**Background**
Test engineers build fixtures that press a circuit board onto spring probes. Many boards also carry connectors at the edge, which have to be contacted from the side. Our dealers' customers want a stroke-operated side approach mechanism. As the fixture closes it presses the input in, and the output runs out sideways with the customer's contact block. It needs no air or electricity. We are a specialist maker and sell through dealers, so one stock unit has to suit many fixtures.

**Goals**
- 7 mm of input gives 16 mm of output under load.
- Contact force of 150 N, also when it acts 10 mm above or below the output's middle. The fixture can give 550 N per unit.
- Closing with 550 N and no connector in place does no harm.
- The output goes home by itself as the fixture opens, and draws a plug that holds with 10 N over the first 5 mm.
- 250,000 cycles.
- Factory cost up to €130 at 800 units a year, with no tooling to write off.

**Constraints**
- Units stand side by side: at most 22 mm wide, 70 mm long in the direction of the stroke with the output home, and 45 mm high above the mounting plate.
- At most 180 g, since some units ride on a hinged plate.
- The plate is up to 6 mm thick. It has two 3 mm dowel holes 20 mm apart and an M4 countersunk screw midway between them, its head recessed to leave 3 mm of grip. The input is pressed from below, through the plate, by a flat pusher that stays under it.
- Contact blocks are fixed with two M3 screws 14 mm apart, one above the other. Both ends of the output need this pair, as some customers push backwards.
- Dry indoor use, 0 to 50 °C.

---

## What 7 mm of input has to pay for

**1. Force budget.** The stroke ratio is 16/7 = 2.29, so 150 N costs 150 × 2.29 = 343 N at the input before losses. The fixture gives 550 N. Friction and the return spring must share the remaining 207 N, and this decides the mechanism.

There are three load cases:
- 150 N acting 10 mm off the output's middle
- 550 N against a blocked output
- 550 N against nothing, at the end of the stroke

## Turning the push through a right angle

**2. A bell crank does the gearing.** Two alternatives lose:
- An inclined slot needs a pressure angle of atan(16/7) = 66.4°. With a friction coefficient of 0.15 it takes 150 × tan(66.4° + 8.5°) = 556 N, before guides and spring.
- Racks with a stepped pinion have to fit above the output. The small pinion is then about 6 mm across. At module 0.5 and 4 mm face width its teeth see 343/(4 × 0.5 × 0.25) = 690 MPa, and there are four sets to cut.

The crank turns on round pins, where friction has little leverage.

**3. Arms from the two strokes.** The short arm is 9 mm and swings evenly about level, asin(3.5/9) = 22.9° each way. The long arm stands 83° from it and is 21.2 mm long, which gives 16.35 mm of free stroke. The extra 0.35 mm allows for play and give under load. The ratio runs from 2.40 at rest to 2.27 at full stroke, so the tappet needs at most 360 N before friction and spring.

**4. Two layers in 20 mm.** The housing is split into two halves, each 10 mm thick. The front half carries the output bar and the mounting holes, the rear half the linkage. Aluminium 6061-T6 keeps the mass down; steel halves would add about 100 g and break the limit. Both are milled from bar, tumbled and hard anodised, because 800 a year does not pay for a die.

## Guiding 150 N that acts off centre

**5. The bar is its own slide.** A size 5 miniature ball rail stands 6 mm high, and with a 6 mm bar on it the 10 mm half is too thin. The bar therefore runs directly in a 20 × 6 mm channel, which the rear half closes. At 60 mm long it fills the 42 mm channel at both ends of its stroke. The off-centre force acts up to 15.7 mm above the roller, so each end of the guide takes 150 × 15.7/41.4 = 57 N.

**6. Phosphor bronze for the bar.** It slides on the anodised walls with 0.075 mm of play in height. An acetal bar would lose about 0.05 mm of that between 20 and 50 °C. A hardened roller, 6 mm nominal, drives it in a blind upright slot. The slot stays inside the housing throughout the stroke.

## Pushing without side load

**7. Tappet and yoke are separate.** The spring stands 11.4 mm beside the tappet and pushes with up to 54 N. If the tappet were fixed in the yoke and had to guide it, that moment would put 54 × 11.4/6 = 103 N on each end of the 6 mm bush. Instead the tappet hangs by its head in a T-slot with 0.1 mm of play, and the yoke has its own guide walls. The tappet is hardened tool steel O1, 4 mm nominal. It stands out 14.4 mm at rest and 7.4 mm when pressed, which clears a 6 mm plate.

**8. The yoke is the stop.** It is phosphor bronze. Its arm lands on the pocket's floor at rest and under a ledge after 7 mm. An unloaded closing at 550 N therefore ends in the housing and not in the linkage.

**9. Link and pins.** A link with round ends joins yoke and crank. It leans 7° at most. At 550 N its waist sees 550/8.2 = 67 MPa. With the bar blocked, the roller takes about (550 − 22)/2.4 = 220 N. The drive pin then bends at 220 × 2.3/2.57 = 197 MPa, or about 410 MPa with the notch at its collar, which is low for hardened 100Cr6. The more heavily loaded pivot bush takes 470 N over 4 × 3.5 mm, or 34 MPa.

**10. The crank stays tempered.** Its three pins are pressed in with up to 0.028 mm of interference, so the skin of the bores can yield. 42CrMo4 as sold tolerates that; a hardened crank could crack.

## Getting the bar home

**11. One spring inside the yoke.** T-slot, link and roller drive both ways, so one spring returns everything. It has 1 mm wire, is 5.8 mm across and gives 4.5 N/mm: 22.5 N at rest and 54 N at full stroke. Its peak stress is 1.31 × 8 × 54 × 4.8/(π × 1³) = 864 MPa. It must be shot-peened to last. It goes in from below after the housing is closed, and a screwed plug preloads it by 5 mm.

There are no cables, hoses or sensors; the probes' wires belong to the contact block.

## Making

- **Halves:** milled, tumbled, hard anodised with the fitted bores masked.
- **Bar:** milled, drilled and tapped, left bare.
- **Yoke:** milled, bored, tapped and tumbled.
- **Crank:** milled, reamed, tumbled and blackened.
- **Link:** milled and tumbled; eye case-hardened and ground.
- **Tappet, pins and roller:** turned, hardened and ground.
- **Plug:** turned, socket broached, blackened.
- **Spring:** coiled, stress-relieved, shot-peened and oiled.
- **Bought:** three PTFE-lined bronze bushes, four dowels, two M3 × 16 screws and one M4 × 8 countersunk screw.

## Assembly and service

1. Press the tappet bush, one pivot bush and the two housing dowels into the rear half.
2. Push the tappet up through its bush. Lay the greased yoke over its head, then slide in the link.
3. Press the three pins into the crank from the front. Set the crank into its bush and the link.
4. Fit the roller and lay on the oiled bar.
5. Press the mounting dowels and the second pivot bush into the front half. Close it and tighten the M3 screws to about 1 N m with threadlocker.
6. Insert the spring from below, then the plug with threadlocker. Start the M4 screw.
7. Press the tappet 7 mm; check travel and free return.

With the unit off its plate, the spring can be changed from below with a 3 mm hexagon key. The rest of the mechanism needs the housing opened.

## Check against the brief

- **16 mm from 7 mm:** 16.35 mm free; the 0.35 mm loss under load is an estimate. To be tested.
- **150 N from 550 N:** friction is estimated to bring the need to 470 N, 500 N off centre, and about 550 N with stale grease. To be tested; the last case has no reserve, so a regreasing interval must be set before release.
- **Closing without a connector:** the yoke stops on the housing. The pressure on the ledge is to be worked out, and wear of the stops is to be tested.
- **Return and 10 N plug:** an estimated 18 N at full stroke after friction, about 14 N after the 5 mm over which the plug holds with 10 N, falling to 7 N near home. To be tested; tighter plugs need a driven return.
- **250,000 cycles:** to be tested, above all the spring and the bar's slot, where the roller's contact pressure must first be worked out.
- **Size:** 20 mm wide (limit 22), 60 mm long with the output home (70), 40 mm above the plate (45). Met. Over its whole stroke the bar sweeps 76 mm.
- **Mass:** specified at 0.14 kg; the pieces add up to about 0.15 kg of the 0.18 kg allowed. Met.
- **Mounting and 6 mm plate:** dowels 20 mm apart, M4 midway, tappet 7.4 mm out when pressed: met. The M4 × 8 screw ends 1 mm under the bar's channel, so a longer one can jam the bar; the instructions must warn of it. The screw's hold isn't shown: 550 N at the tappet tips the unit on its front edge and pulls the screw with 550 × 15.8/4.8 = 1,810 N. Its preload and fatigue are to be worked out.
- **M3 pairs at both ends:** 14 mm apart, one above the other: met.
- **0 to 50 °C:** the bar keeps its play to within 0.004 mm; the grease is to be tested cold.
- **€130:** not costed; quotes for 800 a year are needed. No piece needs a mould or die. Milling from bar, the bar as its own slide, and bought bushes and dowels serve it.

design.py (build123d, millimetres) builds the pieces and their assembly, and ends with product, the parts list, where each made piece names the folder of its shop programs. Its other words: bodies: what moves as one, the first standing still; joins: how the copies of a body hold; joints: a tree, each at 0 in the pose drawn; stops: copies that meet at the end of a range; loops: pins that close a linkage; springs: their two ends; order: each copy with the way it comes from, and how far; show: about six seconds of the product at work; stands: false if it is held, hung or bolted down; mounted: what a wall, door or bench holds; along: threaded on before the wire is fixed; part_of: the larger machine; carries: the load of its use; yearly: how many are made in a year; spec: the ratings, loads, sizes and flows of such a product; tools: tool points with their payload.

FILE: design.py
"""Stroke-operated side approach mechanism for test fixtures: 7 mm at the tappet gives 16 mm and 150 N at the bar."""
from math import asin, atan2, cos, degrees, dist, radians, sin, tan

from build123d import *


# Places count from the housing's left end (x), its split plane (y) and its underside (z).
TAPPET_STROKE = 7
BAR_STROKE = 16
LOST_MOTION = 0.35  # what play and give of the linkage take off the bar's stroke at full force
FREE_STROKE = BAR_STROKE + LOST_MOTION
CONTACT_FORCE = 150  # N
GUIDE_MOMENT = 1500  # N mm
FIXTURE_FORCE = 550  # N

# Edges and fits
EDGE = 0.2
LEAD_IN = 0.3
PRESS = 0.02  # a reamed seat is this much under its m6 pin
SLIP = 0.02  # or this much over
RUN = 0.03  # a hardened journal is this much under its bore
REAM_STOCK = 0.2  # on the diameter
REAM_RUN_OUT = 0.6  # where a pin or bush stops on a floor, an end mill takes this last length out
DRILL_POINT = 140
TAP_RUN_OUT = 1.5
M3, M3_PITCH, M3_CLEAR = 3, 0.5, 3.4
M4, M4_PITCH = 4, 0.7

# Housing
LENGTH, HEIGHT, HALF = 42, 40, 10
CORNER = 2
INSET = 4
DOWELS = [(INSET, INSET), (LENGTH - INSET, HEIGHT - INSET)]
SCREWS = [(INSET, HEIGHT - INSET), (LENGTH - INSET, INSET)]
CORNER_MOUTH = 3.3
PIN_D = 3
LONG_PIN, SHORT_PIN, SCREW_L = 18, 8, 16
DOWEL_SEAT = LONG_PIN - HALF
HEAD_SEAT_D, HEAD_SEAT = 6, 3.2  # counterbore for ISO 4762 M3

# Mounting face
MOUNT_X, MOUNT_Y = LENGTH / 2, -HALF / 2
MOUNT_PITCH = 20
MOUNT_DOWELS = [(MOUNT_X + side * MOUNT_PITCH / 2, MOUNT_Y) for side in (-1, 1)]
MOUNT_DOWEL_OUT = 4
MOUNT_SEAT = SHORT_PIN - MOUNT_DOWEL_OUT
MOUNT_SCREW_OUT = 4  # as delivered, only started
MOUNT_SCREW_L = 8  # through 3 mm of the fixture's plate it engages 5 and ends 1 under the bar
MOUNT_HEAD_D, MOUNT_HEAD_RIM = 7.7, 0.3
MOUNT_HEAD_H = MOUNT_HEAD_RIM + (MOUNT_HEAD_D - M4) / 2
RELIEF_W, RELIEF_H, RELIEF_DEPTH = 8, 5, 7.5  # the M4 thread runs out here

# Stroke bar
BAR_L, BAR_H, BAR_T = 60, 20, 6
BAR_Z = 16
BAR_OUT = 1
BAR_PLAY, BAR_HEIGHT_PLAY = 0.08, 0.1  # anodising takes 0.025 of the second
TOOL_PITCH, TOOL_MOUTH = 14, 3.5
TOOL_HOLES = (-TOOL_PITCH / 2, TOOL_PITCH / 2)
TOOL_THREAD = 8

# Tappet: it hangs by its head in the yoke's T-slot
FLOOR = 7.5  # the yoke rests here
TAPPET_D, TAPPET_PLAY = 4, 0.01
TAPPET_X, TAPPET_OUT = 23.4, 14.4
TAPPET_Y = 6
TAPPET_HEAD, NECK_D, NECK_W, TAPPET_LEAD = 2, 2.8, 1.6, 30
LIP, HEAD_PLAY, NECK_PLAY = 1.2, 0.1, 0.3
T_SLOT_H = TAPPET_HEAD + HEAD_PLAY
TAPPET_L = TAPPET_OUT + FLOOR + LIP + T_SLOT_H
TAPPET_HOLE = 4.3

# Wrapped bushes: sold oversize for an H7 seat, they close to their bore on an h6 shaft
BUSH_BORE, BUSH_D, BUSH_OVERSIZE = 4.03, 5.5, 0.03
TAPPET_BUSH_L, PIVOT_BUSH_L = 6, 4
FLANGE_D, FLANGE_T = 9, 0.75  # of the pivot's bushes
FLANGE_RELIEF = 0.8  # this chamfer on their seats clears the bend under the flange

# Bell crank: the short arm swings evenly about level, the long arm follows from the two strokes
PIVOT = (31, 31.5)
SHORT_ARM, ARM_ANGLE = 9, 83
HUB_R, EYE_R, CROTCH_R = 4.25, 3.5, 3
HUB_L, SHORT_ARM_T, LONG_ARM_T = 5, 4, 3
HALF_SWING = degrees(asin(TAPPET_STROKE / 2 / SHORT_ARM))
SHORT_REST = 180 + HALF_SWING
LONG_REST = SHORT_REST + ARM_ANGLE
SWING = 2 * HALF_SWING
HANG = 270  # straight down
LONG_ARM = FREE_STROKE / (cos(radians(LONG_REST)) - cos(radians(LONG_REST - SWING)))
CRANK_Y, END_PLAY = 0.35, 0.1
HUB_PLAY = 0.2  # between the flanges of the pivot's bushes
ROLLER_D, ROLLER_L, ROLLER_PLAY, ROLLER_BORE = 6, 4.5, 0.04, 3
SLOT_DEPTH, SLOT_SPARE = 4.9, 0.3

# The crank's three pins go in from the front, each up to its collar
SEAT_D, SEAT_PRESS = 4, 0.028  # h6 pins in H7 seats, tight at every size within their tolerances
COLLAR_D, THRUST_D, COLLAR_T, COLLAR_ROOT = 5.2, 7, 0.5, 0.15
SPOT_FACE_D = COLLAR_D + 2 * EDGE

# Link, from its knuckle in the yoke to the cross pin
KNUCKLE_D, KNUCKLE_PLAY, KNUCKLE_MOUTH, KNUCKLE_Z = 5, 0.04, 4, 9
LINK_T, LINK_WAIST = 3.2, 2.6
KNUCKLE = (TAPPET_X, FLOOR + KNUCKLE_Z)

# Pockets of the halves
POCKET_DEPTH, POCKET_R = 8.8, 1.6
SWEEP_GAP, FLANGE_GAP, HUB_RUN_OUT = 0.3, 0.2, 0.8
SWEEP_DEPTH = CRANK_Y + SHORT_ARM_T + SWEEP_GAP
LINK_DEPTH = TAPPET_Y + LINK_T / 2 + END_PLAY
HUB_POCKET_R = FLANGE_D / 2 + FLANGE_GAP
HUB_DEPTH = CRANK_Y + HUB_L + END_PLAY / 2 + FLANGE_T
RECESS = COLLAR_T + HUB_L + HUB_PLAY + 2 * FLANGE_T - HUB_DEPTH

# Tappet yoke, a bronze slide: a barrel for the spring and an arm over the tappet, measured from the tappet's axis and the arm's underside
SPRING_X, SPRING_Y = -11.4, 4.7
BARREL_W, BARREL_LOW, BARREL_HIGH, BARREL_R = 8.2, -5, 22, 0.6
YOKE_LEFT, YOKE_RIGHT = SPRING_X - BARREL_W / 2, 7.2  # its two running flanks
YOKE_ARM_H, YOKE_ARM_R = 11.2, 2  # rounder than the pocket's corners, so that both stops land on flat faces
YOKE_FRONT = CRANK_Y + LONG_ARM_T + SWEEP_GAP
YOKE_PLAY = 0.1  # across and in depth; anodising takes 0.025 of it
LEDGE = FLOOR + YOKE_ARM_H + TAPPET_STROKE  # the stop at full stroke, on both sides of the link
BAY_FLOOR = FLOOR + BARREL_LOW + BARREL_R - POCKET_R
CEILING = FLOOR + BARREL_HIGH + TAPPET_STROKE - BARREL_R + POCKET_R

# Return spring: 22.5 N at rest, 54 N at full stroke. It draws the bar back with 18 N, falling to 7 N; tighter plugs need a driven return.
# Its coils work between 360 and 860 MPa; shot-peened, it lasts millions of strokes with a safety of 1.2.
SPRING_WIRE, SPRING_D, SPRING_COILS, SPRING_FREE, SPRING_FITTED = 1, 5.8, 20.5, 38.3, 33.3
PLUG_THREAD, PLUG_PITCH, PLUG_MOUTH = 6.5, 0.5, 6.7  # metric fine thread; the spring passes through its core
SPRING_BORE = 6.4  # guides the working coils with play; the thread's core below it centres the end coil
PLUG_L, PLUG_HEAD_D, PLUG_HEAD_H = 3.2, 7.2, 1
PLUG_START, PLUG_RELIEF_D, PLUG_RELIEF_W = 0.35, 5.7, 0.9  # the two ends of its thread
PLUG_KEY, PLUG_KEY_SLIP, PLUG_SOCKET, PLUG_CHIP_ROOM = 3, 3.05, 2, 0.5
ACCESS_D, SPRING_SEAT_D = 7.5, 6.5  # spring and plug go in through the underside
SPRING_AXIS = (TAPPET_X + SPRING_X, SPRING_Y)
SPRING_FOOT = FLOOR + BARREL_LOW + PLUG_L
SPRING_TOP = SPRING_FOOT + SPRING_FITTED

UP, DOWN, FRONT, REAR, LEFT, RIGHT = (0, 0, 1), (0, 0, -1), (0, -1, 0), (0, 1, 0), (-1, 0, 0), (1, 0, 0)
ON_END = (Align.CENTER, Align.CENTER, Align.MIN)
HANGING = (Align.CENTER, Align.CENTER, Align.MAX)


def polar(radius, angle, about=(0, 0)):
    return about[0] + radius * cos(radians(angle)), about[1] + radius * sin(radians(angle))


CROSS_EYE, DRIVE_EYE = polar(SHORT_ARM, HANG - ARM_ANGLE), (0, -LONG_ARM)
CROSS_PIN, DRIVE_PIN = polar(SHORT_ARM, SHORT_REST, PIVOT), polar(LONG_ARM, LONG_REST, PIVOT)
LINK_L = dist(KNUCKLE, CROSS_PIN)
LINK_LEAN = degrees(asin((CROSS_PIN[0] - KNUCKLE[0]) / LINK_L))
SLOT_X = DRIVE_PIN[0] + BAR_OUT
SLOT_LOW = PIVOT[1] - LONG_ARM - SLOT_SPARE - BAR_Z
SLOT_HIGH = polar(LONG_ARM, LONG_REST - SWING, PIVOT)[1] + SLOT_SPARE - BAR_Z


def facing(way, points):
    """Places on a face that looks that way."""
    return Locations(*[Plane(point, z_dir=way) for point in points])


def at_y(y, points):
    return [(x, y, z) for x, z in points]


def at_z(z, points):
    return [(x, y, z) for x, y in points]


def across(y):
    """The upright plane at y: sketches on it are drawn in x and z, and a positive extrusion comes to the front."""
    return Plane.XZ.offset(-y)


def point_height(diameter):
    return diameter / 2 / tan(radians(DRILL_POINT / 2))


def blind_hole(mouth, diameter, depth, drill, drill_depth):
    """What a reamed or tapped hole takes away, down from z = 0: its mouth, its full size, and the drilled run-out."""
    r, core = diameter / 2, drill / 2
    with BuildPart() as hole:
        with BuildSketch(Plane.XZ):
            Polygon((0, 0), (0, -drill_depth - point_height(drill)), (core, -drill_depth), (core, -depth), (r, -depth), (r, r - mouth / 2), (mouth / 2, 0), align=None)
        revolve(axis=Axis.Z)
    return hole.part


def seat(nominal, depth, fit=0.0):
    """A hole with a lead-in and a flat floor to stop on."""
    CounterSinkHole((nominal + fit) / 2, nominal / 2 + LEAD_IN, depth, 90)


def arm(root, root_r, eye, eye_r):
    """Two rounds and the tangents between them."""
    heading = degrees(atan2(eye[1] - root[1], eye[0] - root[0]))
    flank = 90 - degrees(asin((root_r - eye_r) / dist(root, eye)))
    a, b = (polar(root_r, heading + side * flank, root) for side in (1, -1))
    c, d = (polar(eye_r, heading + side * flank, eye) for side in (-1, 1))
    with BuildSketch() as sketch:
        with BuildLine():
            ThreePointArc(a, polar(-root_r, heading, root), b)
            Line(b, c)
            ThreePointArc(c, polar(eye_r, heading, eye), d)
            Line(d, a)
        make_face()
    return sketch.sketch


def housing_outline():
    with BuildSketch() as sketch:
        Rectangle(LENGTH, HEIGHT, align=Align.MIN)
        chamfer(sketch.vertices().group_by(Axis.Y)[-1], CORNER)
    return sketch.sketch


def relief_outline():
    with BuildSketch() as sketch:
        with Locations((MOUNT_X, BAR_Z - BAR_H / 2 + RELIEF_H / 2)):
            RectangleRounded(RELIEF_W, RELIEF_H, POCKET_R)
    return sketch.sketch


def yoke_pocket():
    """The barrel's bay and the arm's. The yoke runs on the left wall and the right one, and stops on the floor and under the ledge."""
    left, right, rib = TAPPET_X + YOKE_LEFT, TAPPET_X + YOKE_RIGHT, TAPPET_X + YOKE_LEFT + BARREL_W + SWEEP_GAP
    with BuildSketch() as sketch:
        Polygon((left, BAY_FLOOR), (rib, BAY_FLOOR), (rib, FLOOR), (right, FLOOR), (right, LEDGE), (rib, LEDGE), (rib, CEILING), (left, CEILING), align=None)
        fillet(sketch.vertices(), POCKET_R)
    return sketch.sketch


def eye_sweep(radius, rest):
    """What an eye on that arm sweeps, with a gap all round."""
    with BuildSketch() as sketch:
        with BuildLine(mode=Mode.PRIVATE) as path:
            CenterArc(PIVOT, radius, rest - SWING, SWING)
        SlotArc(path.wire(), 2 * (EYE_R + SWEEP_GAP))
    return sketch.sketch


def link_pocket():
    return eye_sweep(SHORT_ARM, SHORT_REST)


def crank_pocket():
    """What the bell crank sweeps, with a gap all round."""
    eye = EYE_R + SWEEP_GAP
    raised = polar(SHORT_ARM, SHORT_REST - SWING, PIVOT)
    out = polar(LONG_ARM, LONG_REST - SWING, PIVOT)
    with BuildSketch() as sketch:
        add(eye_sweep(LONG_ARM, LONG_REST))
        add(arm(PIVOT, HUB_POCKET_R, DRIVE_PIN, eye))
        add(arm(PIVOT, HUB_POCKET_R, raised, eye))
        add(arm(PIVOT, HUB_POCKET_R, out, eye))
        Polygon(PIVOT, raised, out, DRIVE_PIN, align=None)
    return sketch.sketch


def hub_pocket():
    """It runs out into the link's pocket, so that no fin stands between them."""
    with BuildSketch() as sketch:
        with Locations((PIVOT[0] - HUB_RUN_OUT / 2, PIVOT[1])):
            SlotCenterToCenter(HUB_RUN_OUT, 2 * HUB_POCKET_R)
    return sketch.sketch


def bar_outline():
    with BuildSketch() as sketch:
        Rectangle(BAR_L, BAR_H - BAR_HEIGHT_PLAY, align=(Align.MIN, Align.CENTER))
        chamfer(sketch.vertices(), LEAD_IN)
    return sketch.sketch


def bar_slot():
    with BuildSketch() as sketch:
        with Locations((SLOT_X, (SLOT_LOW + SLOT_HIGH) / 2)):
            SlotCenterToCenter(SLOT_HIGH - SLOT_LOW, ROLLER_D, rotation=90)
    return sketch.sketch


def short_arm():
    return arm((0, 0), HUB_R, CROSS_EYE, EYE_R)


def crank_outline():
    with BuildSketch() as sketch:
        add(short_arm())
        add(arm((0, 0), HUB_R, DRIVE_EYE, EYE_R))
        crotch = polar(HUB_R, HANG - ARM_ANGLE / 2)
        fillet(sketch.vertices().sort_by_distance(crotch)[0], CROTCH_R)
    return sketch.sketch


def barrel_outline():
    with BuildSketch() as sketch:
        with Locations((SPRING_X, (BARREL_LOW + BARREL_HIGH) / 2)):
            RectangleRounded(BARREL_W - YOKE_PLAY, BARREL_HIGH - BARREL_LOW, BARREL_R)
    return sketch.sketch


def yoke_outline(root_r=POCKET_R):
    root, tip = SPRING_X + (BARREL_W - YOKE_PLAY) / 2, YOKE_RIGHT - YOKE_PLAY / 2
    with BuildSketch() as sketch:
        add(barrel_outline())
        with Locations((SPRING_X, 0)):
            Rectangle(tip - SPRING_X, YOKE_ARM_H, align=Align.MIN)
        fillet(sketch.vertices().group_by(Axis.X)[-1], YOKE_ARM_R)
        fillet(sketch.vertices().sort_by_distance((root, YOKE_ARM_H / 2))[:2], root_r)
    return sketch.sketch


def head_slot():
    with BuildSketch() as sketch:
        with Locations((0, LIP + T_SLOT_H / 2)):
            SlotCenterToCenter(TAPPET_D + NECK_PLAY, T_SLOT_H)
    return sketch.sketch


def neck_slot():
    with BuildSketch() as sketch:
        Rectangle(NECK_D + NECK_PLAY, 2 * LIP + T_SLOT_H)
    return sketch.sketch


def link_outline(root_r=POCKET_R):
    with BuildSketch() as sketch:
        Circle((KNUCKLE_D - KNUCKLE_PLAY) / 2)
        Rectangle(LINK_WAIST, LINK_L, align=(Align.CENTER, Align.MIN))
        with Locations((0, LINK_L)):
            Circle(EYE_R)
        fillet(sketch.vertices().sort_by_distance((0, LINK_L / 2))[:4], root_r)
    return sketch.sketch


def make_front_half():
    """Carries the bar's channel and the mounting holes."""
    with BuildPart() as half:
        with BuildSketch(across(0)):
            add(housing_outline())
        extrude(amount=HALF)
        chamfer(half.faces().filter_by(Axis.Y).edges(), EDGE)
        # Channel, with a lead-in on both rims
        w = BAR_H / 2
        with BuildSketch(Plane.YZ):
            with Locations((0, BAR_Z)):
                Polygon((0, w + LEAD_IN), (-LEAD_IN, w), (-BAR_T, w), (-BAR_T, -w), (-LEAD_IN, -w), (0, -w - LEAD_IN), align=None)
        extrude(amount=LENGTH, mode=Mode.SUBTRACT)
        # Both mouths are chamfered, since a bar that is loaded off centre bears on them
        for x, inward in ((0, RIGHT), (LENGTH, LEFT)):
            with BuildSketch(Plane((x, 0, BAR_Z), x_dir=REAR, z_dir=inward)):
                Rectangle(2 * (BAR_T + LEAD_IN), BAR_H + 2 * LEAD_IN)
            extrude(amount=2 * LEAD_IN, taper=45, mode=Mode.SUBTRACT)
        with BuildSketch(across(-BAR_T)):
            add(relief_outline())
        extrude(amount=RELIEF_DEPTH - BAR_T, mode=Mode.SUBTRACT)
        # Corner holes: sliding seats for the dowels, M3 threads for the screws; the lower two pass 0.5 under the channel
        for diameter, points in ((PIN_D + SLIP, DOWELS), (M3, SCREWS)):
            with facing(REAR, at_y(0, points)):
                CounterSinkHole(diameter / 2, PIN_D / 2 + LEAD_IN, HALF, 90)
            with facing(FRONT, at_y(-HALF, points)):
                CounterSinkHole(diameter / 2, CORNER_MOUTH / 2, HALF, 90)
        # Seat of the pivot's bush, with a recess for its flange
        with facing(REAR, at_y(0, [PIVOT])):
            Hole(HUB_POCKET_R, RECESS)
        with facing(REAR, at_y(-RECESS, [PIVOT])):
            add(blind_hole(BUSH_D + 2 * FLANGE_RELIEF, BUSH_D, PIVOT_BUSH_L, BUSH_D - REAM_STOCK, PIVOT_BUSH_L + REAM_RUN_OUT), mode=Mode.SUBTRACT)
        # Mounting face: two 3 m6 dowels and one M4 thread
        with facing(DOWN, at_z(0, MOUNT_DOWELS)):
            seat(PIN_D, MOUNT_SEAT, -PRESS)
        with facing(DOWN, [(MOUNT_X, MOUNT_Y, 0)]):
            CounterSinkHole(M4 / 2, M4 / 2 + LEAD_IN, BAR_Z - w + RELIEF_H / 2, 90)
    return half.part


def make_rear_half():
    """Holds the linkage; its split face closes the bar's channel."""
    with BuildPart() as half:
        with BuildSketch(across(0)):
            add(housing_outline())
        extrude(amount=-HALF)
        chamfer(half.faces().filter_by(Axis.Y).edges(), EDGE)
        # Pockets for the yoke, the link, the crank's arms and its hub
        for pocket, depth in ((yoke_pocket(), POCKET_DEPTH), (link_pocket(), LINK_DEPTH), (crank_pocket(), SWEEP_DEPTH), (hub_pocket(), HUB_DEPTH)):
            with BuildSketch(across(0)):
                add(pocket)
            extrude(amount=-depth, mode=Mode.SUBTRACT)
        chamfer(half.faces().sort_by(Axis.Y)[0].inner_wires().edges(), LEAD_IN)
        # Press seats for the pivot's bush and the dowels
        with facing(FRONT, at_y(HUB_DEPTH, [PIVOT])):
            CounterSinkHole(BUSH_D / 2, BUSH_D / 2 + FLANGE_RELIEF, HALF, 90)
        with facing(REAR, at_y(HALF, [PIVOT])):
            CounterSinkHole(BUSH_D / 2, BUSH_D / 2 + EDGE, HALF - HUB_DEPTH, 90)
        with facing(FRONT, at_y(0, DOWELS)):
            seat(PIN_D, DOWEL_SEAT, -PRESS)
        # Screw holes
        with facing(REAR, at_y(HALF, SCREWS)):
            CounterBoreHole(M3_CLEAR / 2, HEAD_SEAT_D / 2, HEAD_SEAT, HALF)
            CounterSinkHole(HEAD_SEAT_D / 2, HEAD_SEAT_D / 2 + EDGE, HEAD_SEAT, 90)
        with facing(FRONT, at_y(0, SCREWS)):
            CounterSinkHole(M3_CLEAR / 2, M3_CLEAR / 2 + EDGE, HALF, 90)
        # Seat of the tappet's bush
        with facing(DOWN, [(TAPPET_X, TAPPET_Y, 0)]):
            seat(BUSH_D, TAPPET_BUSH_L)
            Hole(TAPPET_HOLE / 2, FLOOR + POCKET_R)
        # The spring's way in, and its seat in the ceiling
        with facing(DOWN, at_z(0, [SPRING_AXIS])):
            CounterSinkHole(ACCESS_D / 2, ACCESS_D / 2 + EDGE, BAY_FLOOR + POCKET_R, 90)
        with facing(DOWN, at_z(CEILING, [SPRING_AXIS])):
            Hole(SPRING_SEAT_D / 2, SPRING_TOP - CEILING)
    return half.part


def make_stroke_bar():
    thick = BAR_T - BAR_PLAY
    with BuildPart() as bar:
        with BuildSketch(across(0)):
            add(bar_outline())
        extrude(amount=thick / 2, both=True)
        chamfer(bar.faces().filter_by(Axis.Y).edges(), EDGE)
        # Slot for the roller
        with BuildSketch(across(thick / 2)):
            add(bar_slot())
        extrude(amount=SLOT_DEPTH, mode=Mode.SUBTRACT)
        chamfer(bar.faces().sort_by(Axis.Y)[-1].inner_wires().edges(), LEAD_IN)
        # M3 threads for the contact bar; the pair in the right end is for pushing backwards
        for way, x in ((LEFT, 0), (RIGHT, BAR_L)):
            with facing(way, [(x, 0, z) for z in TOOL_HOLES]):
                add(blind_hole(TOOL_MOUTH, M3, TOOL_THREAD, M3 - M3_PITCH, TOOL_THREAD + TAP_RUN_OUT), mode=Mode.SUBTRACT)
    return bar.part


def make_tappet():
    # Head and shank each have a cone that leads them into the bush
    r, lead = (TAPPET_D - TAPPET_PLAY) / 2, LEAD_IN / tan(radians(TAPPET_LEAD))
    head, shank = TAPPET_L - TAPPET_HEAD, TAPPET_L - TAPPET_HEAD - NECK_W
    with BuildPart() as tappet:
        with BuildSketch(Plane.XZ):
            Polygon(
                (0, 0), (r, 0), (r, shank - lead), (r - LEAD_IN, shank), (NECK_D / 2, shank), (NECK_D / 2, head),
                (r, head), (r, TAPPET_L - lead), (r - LEAD_IN, TAPPET_L), (0, TAPPET_L), align=None)
        revolve(axis=Axis.Z)
        chamfer(tappet.faces().sort_by(Axis.Z)[0].edges(), LEAD_IN)
    return tappet.part


def make_tappet_yoke():
    # Origin in front of the tappet's axis in the split plane; the crank's long arm passes in front of the arm
    front, rear = YOKE_PLAY / 2, POCKET_DEPTH - YOKE_PLAY / 2
    with BuildPart() as yoke:
        with BuildSketch(across(rear)):
            add(yoke_outline())
        extrude(amount=rear - YOKE_FRONT)
        with BuildSketch(across(YOKE_FRONT)):
            add(barrel_outline())
        extrude(amount=YOKE_FRONT - front)
        sides = yoke.faces().filter_by(Plane.XZ).sort_by(Axis.Y)
        chamfer(sides[0].edges() + sides[-1].edges(), LEAD_IN)
        # T-slot for the tappet's head, with its lead-in at the rear
        for slot in (head_slot(), neck_slot()):
            with BuildSketch(across(rear)):
                add(slot)
            extrude(amount=rear, mode=Mode.SUBTRACT)
            with BuildSketch(across(rear - LEAD_IN)):
                add(slot)
            extrude(amount=-LEAD_IN, taper=-45, mode=Mode.SUBTRACT)
        # Seat of the link's knuckle: its lips draw the link down
        with facing(FRONT, [(0, YOKE_FRONT, KNUCKLE_Z)]):
            seat(KNUCKLE_D, rear)
        with Locations((0, 0, KNUCKLE_Z)):
            Box(KNUCKLE_MOUTH, 2 * POCKET_DEPTH, KNUCKLE_D, align=ON_END, mode=Mode.SUBTRACT)
        # The spring's bore, tapped M6.5 x 0.5 below
        with facing(UP, [(SPRING_X, SPRING_Y, BARREL_HIGH)]):
            seat(SPRING_BORE, BARREL_HIGH - BARREL_LOW)
        with facing(DOWN, [(SPRING_X, SPRING_Y, BARREL_LOW)]):
            CounterSinkHole(PLUG_THREAD / 2, PLUG_MOUTH / 2, PLUG_L + TAP_RUN_OUT, 90)
    return yoke.part


def make_spring_plug():
    # Origin on the face that is screwed against the barrel
    with BuildPart() as plug:
        Cylinder(PLUG_HEAD_D / 2, PLUG_HEAD_H, align=HANGING)
        Cylinder(PLUG_RELIEF_D / 2, PLUG_RELIEF_W, align=ON_END)
        with Locations((0, 0, PLUG_RELIEF_W)):
            Cylinder(PLUG_THREAD / 2, PLUG_L - PLUG_RELIEF_W, align=ON_END)
        chamfer(plug.faces().sort_by(Axis.Z)[-1].edges(), PLUG_START)
        chamfer(plug.faces().sort_by(Axis.Z)[0].edges(), EDGE)
        # Socket for a 3 mm hexagon key
        with facing(DOWN, [(0, 0, -PLUG_HEAD_H)]):
            drilled = PLUG_SOCKET + PLUG_CHIP_ROOM
            Hole(PLUG_KEY / 2, drilled)
        with Locations((0, 0, drilled - PLUG_HEAD_H)):
            Cone(PLUG_KEY / 2, 0, point_height(PLUG_KEY), align=ON_END, mode=Mode.SUBTRACT)
        with BuildSketch(Plane.XY.offset(-PLUG_HEAD_H)):
            RegularPolygon(PLUG_KEY_SLIP / 2, 6, major_radius=False)
        extrude(amount=PLUG_SOCKET, mode=Mode.SUBTRACT)
    return plug.part


def make_link():
    # Origin in the knuckle; it pushes and pulls between yoke and cross pin, on round faces at both ends
    with BuildPart() as link:
        with BuildSketch(across(0)):
            add(link_outline())
        extrude(amount=LINK_T / 2, both=True)
        chamfer(link.faces().filter_by(Plane.XZ).edges(), EDGE)
        with facing(FRONT, [(0, -LINK_T / 2, LINK_L)]):
            seat(SEAT_D, LINK_T)
    return link.part


def make_bell_crank():
    # Long arm straight down, origin on the pivot's axis in the front face
    with BuildPart() as crank:
        with BuildSketch(across(0)):
            add(crank_outline())
        extrude(amount=-LONG_ARM_T)
        with BuildSketch(across(0)):
            add(short_arm())
        extrude(amount=-SHORT_ARM_T)
        with BuildSketch(across(0)):
            Circle(HUB_R)
        extrude(amount=-HUB_L)
        chamfer(crank.faces().sort_by(Axis.Y)[0].edges(), EDGE)
        # The pins' seats; the cross pin's collar is let in flush, to clear the bar
        with facing(FRONT, at_y(0, [(0, 0), DRIVE_EYE])):
            seat(SEAT_D, HUB_L)
        with facing(FRONT, at_y(0, [CROSS_EYE])):
            Hole(SPOT_FACE_D / 2, COLLAR_T)
        with facing(FRONT, at_y(COLLAR_T, [CROSS_EYE])):
            seat(SEAT_D, SHORT_ARM_T)
    return crank.part


# Each pin from its front end to its rear end, as diameter and length: before its collar, the collar, and behind it
TIGHT = SEAT_D + SEAT_PRESS
PIVOT_PIN_STEPS = [(SEAT_D, PIVOT_BUSH_L)], (THRUST_D, COLLAR_T), [(TIGHT, HUB_L), (SEAT_D, PIVOT_BUSH_L)]
CROSS_PIN_STEPS = [], (COLLAR_D, COLLAR_T), [(TIGHT, SHORT_ARM_T - COLLAR_T), (SEAT_D - RUN, TAPPET_Y + LINK_T / 2 - CRANK_Y - SHORT_ARM_T)]
DRIVE_PIN_STEPS = [(ROLLER_BORE - RUN, ROLLER_L)], (COLLAR_D, COLLAR_T), [(TIGHT, LONG_ARM_T)]


def collar_pin(before, collar, behind):
    """Origin on the face of the collar that stops on the crank."""
    steps = [*before, collar, *behind]
    z = -sum(length for _, length in (*before, collar))
    with BuildPart() as pin:
        for diameter, length in steps:
            with Locations((0, 0, z)):
                Cylinder(diameter / 2, length, align=ON_END)
            z += length
        # Where a journal goes through the seat first, a cone leads the press fit in behind it
        (tight, seat_l), *journal = behind
        if journal:
            with Locations((0, 0, seat_l)):
                Cone(tight / 2, journal[0][0] / 2, LEAD_IN, align=ON_END)
        ends = pin.faces().filter_by(Plane.XY).sort_by(Axis.Z)
        chamfer(ends[-1].edges() + ends[0].edges() if before else ends[-1].edges(), EDGE)
        fillet([ring for face in pin.faces().filter_by(Plane.XY) if -COLLAR_T <= round(face.center().Z, 3) <= 0 for ring in face.inner_wires().edges()], COLLAR_ROOT)
    return pin.part


def make_pivot_pin():
    # Its collar is also the crank's front thrust face
    return collar_pin(*PIVOT_PIN_STEPS)


def make_cross_pin():
    # The link turns on its rear end
    return collar_pin(*CROSS_PIN_STEPS)


def make_drive_pin():
    # The roller turns on its front end
    return collar_pin(*DRIVE_PIN_STEPS)


def ring(bore, diameter, length, edge=0.0):
    with BuildPart() as piece:
        Cylinder(diameter / 2, length, align=ON_END)
        Hole(bore / 2)
        if edge:
            chamfer(piece.edges().filter_by(GeomType.CIRCLE), edge)
    return piece.part


def make_drive_roller():
    # Captive on the drive pin, between its collar and the floor of the bar's slot
    return ring(ROLLER_BORE, ROLLER_D - ROLLER_PLAY, ROLLER_L, LEAD_IN)


def make_return_spring():
    # It stands on the plug, is guided by the yoke's barrel and ends in a seat in the ceiling
    return ring(SPRING_D - 2 * SPRING_WIRE, SPRING_D, SPRING_FITTED)


def make_tappet_bush():
    # Drawn as one closed ring, without its split and its lining
    return ring(BUSH_BORE, BUSH_D + BUSH_OVERSIZE, TAPPET_BUSH_L, EDGE)


def make_pivot_bush():
    # Origin under its flange; drawn without its split, its lining and the flange's bend
    with BuildPart() as piece:
        Cylinder(FLANGE_D / 2, FLANGE_T, align=HANGING)
        Cylinder((BUSH_D + BUSH_OVERSIZE) / 2, PIVOT_BUSH_L - FLANGE_T, align=ON_END)
        Hole(BUSH_BORE / 2)
        ends = piece.faces().filter_by(Plane.XY).sort_by(Axis.Z)
        chamfer(ends[0].inner_wires().edges() + ends[-1].edges(), EDGE)
    return piece.part


def make_dowel(diameter, length):
    """DIN 6325: rounded at z = 0, with a 15 degree lead and a crown at the far end."""
    r, lead, crown = diameter / 2, diameter / 4, diameter / 15
    tip = r - lead * tan(radians(15))
    with BuildPart() as dowel:
        with BuildSketch(Plane.XZ):
            with BuildLine():
                Polyline((0, length), (0, 0), (r, 0), (r, length - crown - lead), (tip, length - crown))
                TangentArc((0, length), (tip, length - crown), tangent=(1, 0))
            make_face()
        revolve(axis=Axis.Z)
        fillet(dowel.faces().sort_by(Axis.Z)[0].edges(), EDGE)
    return dowel.part


def make_housing_screw():
    """ISO 4762 M3."""
    head_d, head_h, key, socket = 5.5, 3, 2.5, 1.6
    with BuildPart() as screw:
        Cylinder(head_d / 2, head_h, align=ON_END)
        Cylinder(M3 / 2, SCREW_L, align=HANGING)
        ends = screw.faces().sort_by(Axis.Z)
        chamfer(ends[0].edges() + ends[-1].edges(), LEAD_IN)
        with BuildSketch(Plane.XY.offset(head_h)):
            RegularPolygon(key / 2, 6, major_radius=False)
        extrude(amount=-socket, mode=Mode.SUBTRACT)
    return screw.part


def make_mounting_screw():
    """DIN 7991 M4."""
    key, socket = 2.5, 1.8
    with BuildPart() as screw:
        Cylinder(M4 / 2, MOUNT_SCREW_L, align=HANGING)
        chamfer(screw.faces().sort_by(Axis.Z)[0].edges(), M4_PITCH / 2)
        Cylinder(MOUNT_HEAD_D / 2, MOUNT_HEAD_RIM, align=HANGING)
        with Locations((0, 0, -MOUNT_HEAD_RIM)):
            Cone(M4 / 2, MOUNT_HEAD_D / 2, MOUNT_HEAD_H - MOUNT_HEAD_RIM, align=HANGING)
        with BuildSketch():
            RegularPolygon(key / 2, 6, major_radius=False)
        extrude(amount=-socket, mode=Mode.SUBTRACT)
    return screw.part


def world(x, y, z):
    """The tappet's tip is the lowest point of the product."""
    return [x, y, z + TAPPET_OUT]


def place(x, y, z, way=UP):
    return Location(Plane(world(x, y, z), z_dir=way))


if __name__ == "__main__":
    long_pin, short_pin = make_dowel(PIN_D, LONG_PIN), make_dowel(PIN_D, SHORT_PIN)
    pivot_bush, housing_screw = make_pivot_bush(), make_housing_screw()
    px, pz = PIVOT
    assembly = Compound(children=[
        place(0, 0, 0) * make_rear_half(),  # Rear half-1
        place(0, 0, 0) * make_front_half(),  # Front half-1
        *[place(x, DOWEL_SEAT, z, FRONT) * long_pin for x, z in DOWELS],  # Housing dowel
        *[place(x, HALF - HEAD_SEAT, z, REAR) * housing_screw for x, z in SCREWS],  # Housing screw
        *[place(x, y, MOUNT_SEAT, DOWN) * short_pin for x, y in MOUNT_DOWELS],  # Mounting dowel
        place(MOUNT_X, MOUNT_Y, -MOUNT_SCREW_OUT, DOWN) * make_mounting_screw(),  # Mounting screw-1
        place(TAPPET_X, TAPPET_Y, 0) * make_tappet_bush(),  # Tappet bush-1
        *[place(px, y, pz, way) * pivot_bush for y, way in ((HUB_DEPTH, REAR), (-RECESS, FRONT))],  # Pivot bush
        place(TAPPET_X, TAPPET_Y, -TAPPET_OUT) * make_tappet(),  # Tappet-1
        place(TAPPET_X, 0, FLOOR) * make_tappet_yoke(),  # Tappet yoke-1
        place(*SPRING_AXIS, FLOOR + BARREL_LOW) * make_spring_plug(),  # Spring plug-1
        place(*SPRING_AXIS, SPRING_FOOT) * make_return_spring(),  # Return spring-1
        place(KNUCKLE[0], TAPPET_Y, KNUCKLE[1]) * Rot(0, LINK_LEAN, 0) * make_link(),  # Link-1
        place(px, CRANK_Y, pz) * Rot(0, HANG - LONG_REST, 0) * make_bell_crank(),  # Bell crank-1
        place(px, CRANK_Y, pz, REAR) * make_pivot_pin(),  # Pivot pin-1
        place(CROSS_PIN[0], CRANK_Y + COLLAR_T, CROSS_PIN[1], REAR) * make_cross_pin(),  # Cross pin-1
        place(DRIVE_PIN[0], CRANK_Y, DRIVE_PIN[1], REAR) * make_drive_pin(),  # Drive pin-1
        place(DRIVE_PIN[0], CRANK_Y - COLLAR_T - END_PLAY / 2, DRIVE_PIN[1], FRONT) * make_drive_roller(),  # Drive roller-1
        place(-BAR_OUT, -BAR_T / 2, BAR_Z) * make_stroke_bar(),  # Stroke bar-1
    ])


def dowel(length, grams):
    return {"bought": f"hardened and ground dowel pin DIN 6325 {PIN_D}m6x{length}", "material": "bearing steel 100Cr6", "finish": "steel", "grams": grams}


def bush(kind, length, grams):
    return {"bought": f"wrapped bronze bush, PTFE-lined, {kind} {TAPPET_D}x{BUSH_D}x{length}", "material": "phosphor bronze", "finish": "bronze", "grams": grams}


def thread(size, pitch, start, end, male=False):
    return {"male": male, "d": size, "pitch": pitch, "from": list(start), "to": list(end)}


def put(*copies, way, travel):
    return {"put": list(copies), "from": list(way), "travel": travel}


BLUE = "#0084cc anodised aluminium"
TOOL_POINT = world(-BAR_OUT, -BAR_T / 2, BAR_Z)

product = {
    "name": "Side approach mechanism, stroke-operated, 16 mm, 150 N",
    "yearly": 800,
    "part_of": "circuit board test fixture",
    "pieces": {
        "Rear half": {"folder": "rear_half", "material": "aluminium 6061-T6", "finish": BLUE},
        "Front half": {"folder": "front_half", "material": "aluminium 6061-T6", "finish": BLUE, "threads": [
            *[thread(M3, M3_PITCH, (x, 0, z), (x, -HALF, z)) for x, z in SCREWS],
            thread(M4, M4_PITCH, (MOUNT_X, MOUNT_Y, 0), (MOUNT_X, MOUNT_Y, BAR_Z - BAR_H / 2))]},
        "Stroke bar": {"folder": "stroke_bar", "material": "phosphor bronze", "finish": "#e0b8a0 bare bronze"},  # hard-drawn, to bear the roller
        "Tappet": {"folder": "tappet", "material": "tool steel O1", "finish": "steel"},
        "Tappet yoke": {"folder": "tappet_yoke", "material": "phosphor bronze", "finish": "bronze", "threads": [
            thread(PLUG_THREAD, PLUG_PITCH, (SPRING_X, SPRING_Y, BARREL_LOW), (SPRING_X, SPRING_Y, BARREL_LOW + PLUG_L + TAP_RUN_OUT))]},
        "Spring plug": {"folder": "spring_plug", "material": "free-cutting steel 11SMnPb30", "finish": "blackened steel", "threads": [
            thread(PLUG_THREAD, PLUG_PITCH, (0, 0, PLUG_L), (0, 0, PLUG_RELIEF_W), male=True)]},
        "Link": {"folder": "link", "material": "case-hardening steel 16MnCr5", "finish": "steel"},
        "Bell crank": {"folder": "bell_crank", "material": "alloy steel 42CrMo4", "finish": "blackened steel"},
        "Pivot pin": {"folder": "pivot_pin", "material": "bearing steel 100Cr6", "finish": "steel"},
        "Cross pin": {"folder": "cross_pin", "material": "bearing steel 100Cr6", "finish": "steel"},
        "Drive pin": {"folder": "drive_pin", "material": "bearing steel 100Cr6", "finish": "steel"},
        "Drive roller": {"folder": "drive_roller", "material": "bearing steel 100Cr6", "finish": "steel"},
        "Return spring": {"folder": "return_spring", "material": "spring steel", "finish": "steel"},
        "Housing screw": {"bought": f"ISO4762 M{M3}x{SCREW_L}", "finish": "zinc steel"},
        "Mounting screw": {"bought": f"countersunk socket screw DIN 7991 M{M4}x{MOUNT_SCREW_L}", "material": "bolt steel 23MnB4", "finish": "zinc steel", "grams": 1.0,
                           "threads": [thread(M4, M4_PITCH, (0, 0, -MOUNT_HEAD_H), (0, 0, -MOUNT_SCREW_L), male=True)]},
        "Housing dowel": dowel(LONG_PIN, 1.0),
        "Mounting dowel": dowel(SHORT_PIN, 0.43),
        "Tappet bush": bush("ISO 3547", TAPPET_BUSH_L, 0.55),
        "Pivot bush": bush(f"with a flange of {FLANGE_D},", PIVOT_BUSH_L, 0.6),
    },
    "bodies": {
        "housing": ["Rear half-1", "Front half-1"],
        "tappet": ["Tappet-1", "Tappet yoke-1", "Spring plug-1"],
        "link": ["Link-1"],
        "crank": ["Bell crank-1", "Pivot pin-1", "Cross pin-1", "Drive pin-1"],
        "roller": ["Drive roller-1"],
        "bar": ["Stroke bar-1"],
    },
    "joins": [
        *[[pin, "Rear half-1", "press"] for pin in ("Housing dowel-1", "Housing dowel-2", "Pivot bush-1", "Tappet bush-1")],
        *[[pin, "Front half-1", "press"] for pin in ("Mounting dowel-1", "Mounting dowel-2", "Pivot bush-2")],
        *[[pin, "Bell crank-1", "press"] for pin in ("Pivot pin-1", "Cross pin-1", "Drive pin-1")],
    ],
    # The closing fixture pushes the tappet: the unit has no motor, sensor, board or cable of its own.
    "joints": [
        {"name": "tappet", "type": "slide", "on": "housing", "moves": "tappet", "at": world(TAPPET_X, TAPPET_Y, TAPPET_BUSH_L / 2), "axis": UP, "range": [0, TAPPET_STROKE]},
        {"name": "crank", "type": "hinge", "on": "housing", "moves": "crank", "at": world(PIVOT[0], CRANK_Y + HUB_L / 2, PIVOT[1]), "axis": REAR, "range": [0, SWING]},
        {"name": "link", "type": "hinge", "on": "crank", "moves": "link", "at": world(CROSS_PIN[0], TAPPET_Y, CROSS_PIN[1]), "axis": FRONT, "range": [0, SWING]},
        {"name": "roller", "type": "hinge", "on": "crank", "moves": "roller", "at": world(DRIVE_PIN[0], -ROLLER_L / 2, DRIVE_PIN[1]), "axis": REAR},
        {"name": "bar", "type": "slide", "on": "housing", "moves": "bar", "at": world(LENGTH / 2, -BAR_T / 2, BAR_Z), "axis": LEFT, "range": [0, FREE_STROKE]},
    ],
    "loops": [
        {"between": ["tappet", "link"], "at": world(KNUCKLE[0], TAPPET_Y, KNUCKLE[1]), "axis": REAR},
        {"between": ["bar", "roller"], "type": "slot", "at": world(DRIVE_PIN[0], -ROLLER_L / 2, DRIVE_PIN[1]), "axis": REAR, "along": UP},
    ],
    "stops": [{"joint": "tappet", "at": end, "between": ["Tappet yoke-1", "Rear half-1"]} for end in (0, TAPPET_STROKE)],
    "springs": [{"copy": "Return spring-1", "from": ["tappet", world(*SPRING_AXIS, SPRING_FOOT)], "to": ["housing", world(*SPRING_AXIS, SPRING_TOP)]}],
    # The rating is a push of 150 N along the bar, not a weight that it carries
    "tools": [{"on": "Stroke bar-1", "at": TOOL_POINT, "payload_kg": round(CONTACT_FORCE / 9.81, 1)}],
    "order": [
        {"put": ["Rear half-1"]},
        put("Tappet bush-1", way=DOWN, travel=10),
        put("Pivot bush-1", "Housing dowel-1", "Housing dowel-2", way=FRONT, travel=20),
        put("Tappet-1", way=DOWN, travel=15),
        # The yoke's running faces, its barrel, both ends of the link and the roller are greased, and the bar is oiled.
        put("Tappet yoke-1", way=FRONT, travel=15),
        put("Link-1", way=FRONT, travel=15),
        {"group": "crank", "steps": [
            {"put": ["Bell crank-1"]},
            put("Pivot pin-1", "Cross pin-1", "Drive pin-1", way=FRONT, travel=15)]},
        put("@crank", way=FRONT, travel=25),
        put("Drive roller-1", way=FRONT, travel=15),
        put("Stroke bar-1", way=FRONT, travel=15),
        {"group": "front", "steps": [
            {"put": ["Front half-1"]},
            put("Pivot bush-2", way=REAR, travel=10),
            put("Mounting dowel-1", "Mounting dowel-2", way=DOWN, travel=10)]},
        put("@front", way=FRONT, travel=20),
        # Tightened to 1 N m with threadlocker, which the joins leave out
        put("Housing screw-1", "Housing screw-2", way=REAR, travel=25),
        # The spring goes into the closed unit at its free length, and the plug, with threadlocker, preloads it.
        put("Return spring-1", way=DOWN, travel=45),
        put("Spring plug-1", "Mounting screw-1", way=DOWN, travel=12),
    ],
    "show": [
        {"move": {"tappet": TAPPET_STROKE}, "seconds": 1.6},
        {"move": {"tappet": TAPPET_STROKE}, "seconds": 0.8},
        {"move": {"tappet": 0}, "seconds": 1.4},
        {"move": {"tappet": TAPPET_STROKE}, "seconds": 1.1},
        {"move": {"tappet": 0}, "seconds": 1.1},
    ],
    "carries": [{"on": ["Stroke bar-1"], "newtons": CONTACT_FORCE, "way": RIGHT}],
    "stands": False,
    "mounted": ["Front half-1"],
    "spec": {
        "size": [BAR_L, 2 * HALF, HEIGHT + TAPPET_OUT],  # with the tappet out
        "grams": 140,
        "mates": [["Front half-1", "M4"], ["Stroke bar-1", "M3"]],
        # The full contact force takes 470 N at the tappet, 500 N if it acts 10 mm off centre, and about 550 N with stale grease; "rated" is what the fixture, of any kind, is asked to give
        "work": [{"drive": "tappet", "by": "fluid", "out": "bar", "travel": BAR_STROKE, "newtons": CONTACT_FORCE, "rated": FIXTURE_FORCE}],
        "loads": [
            {"on": "Stroke bar-1", "newtons": CONTACT_FORCE, "way": RIGHT, "at": world(-BAR_OUT, -BAR_T / 2, BAR_Z + GUIDE_MOMENT / CONTACT_FORCE)},
            {"on": "Tappet-1", "newtons": FIXTURE_FORCE, "way": UP, "at": world(TAPPET_X, TAPPET_Y, -TAPPET_OUT)},
        ],
    },
}
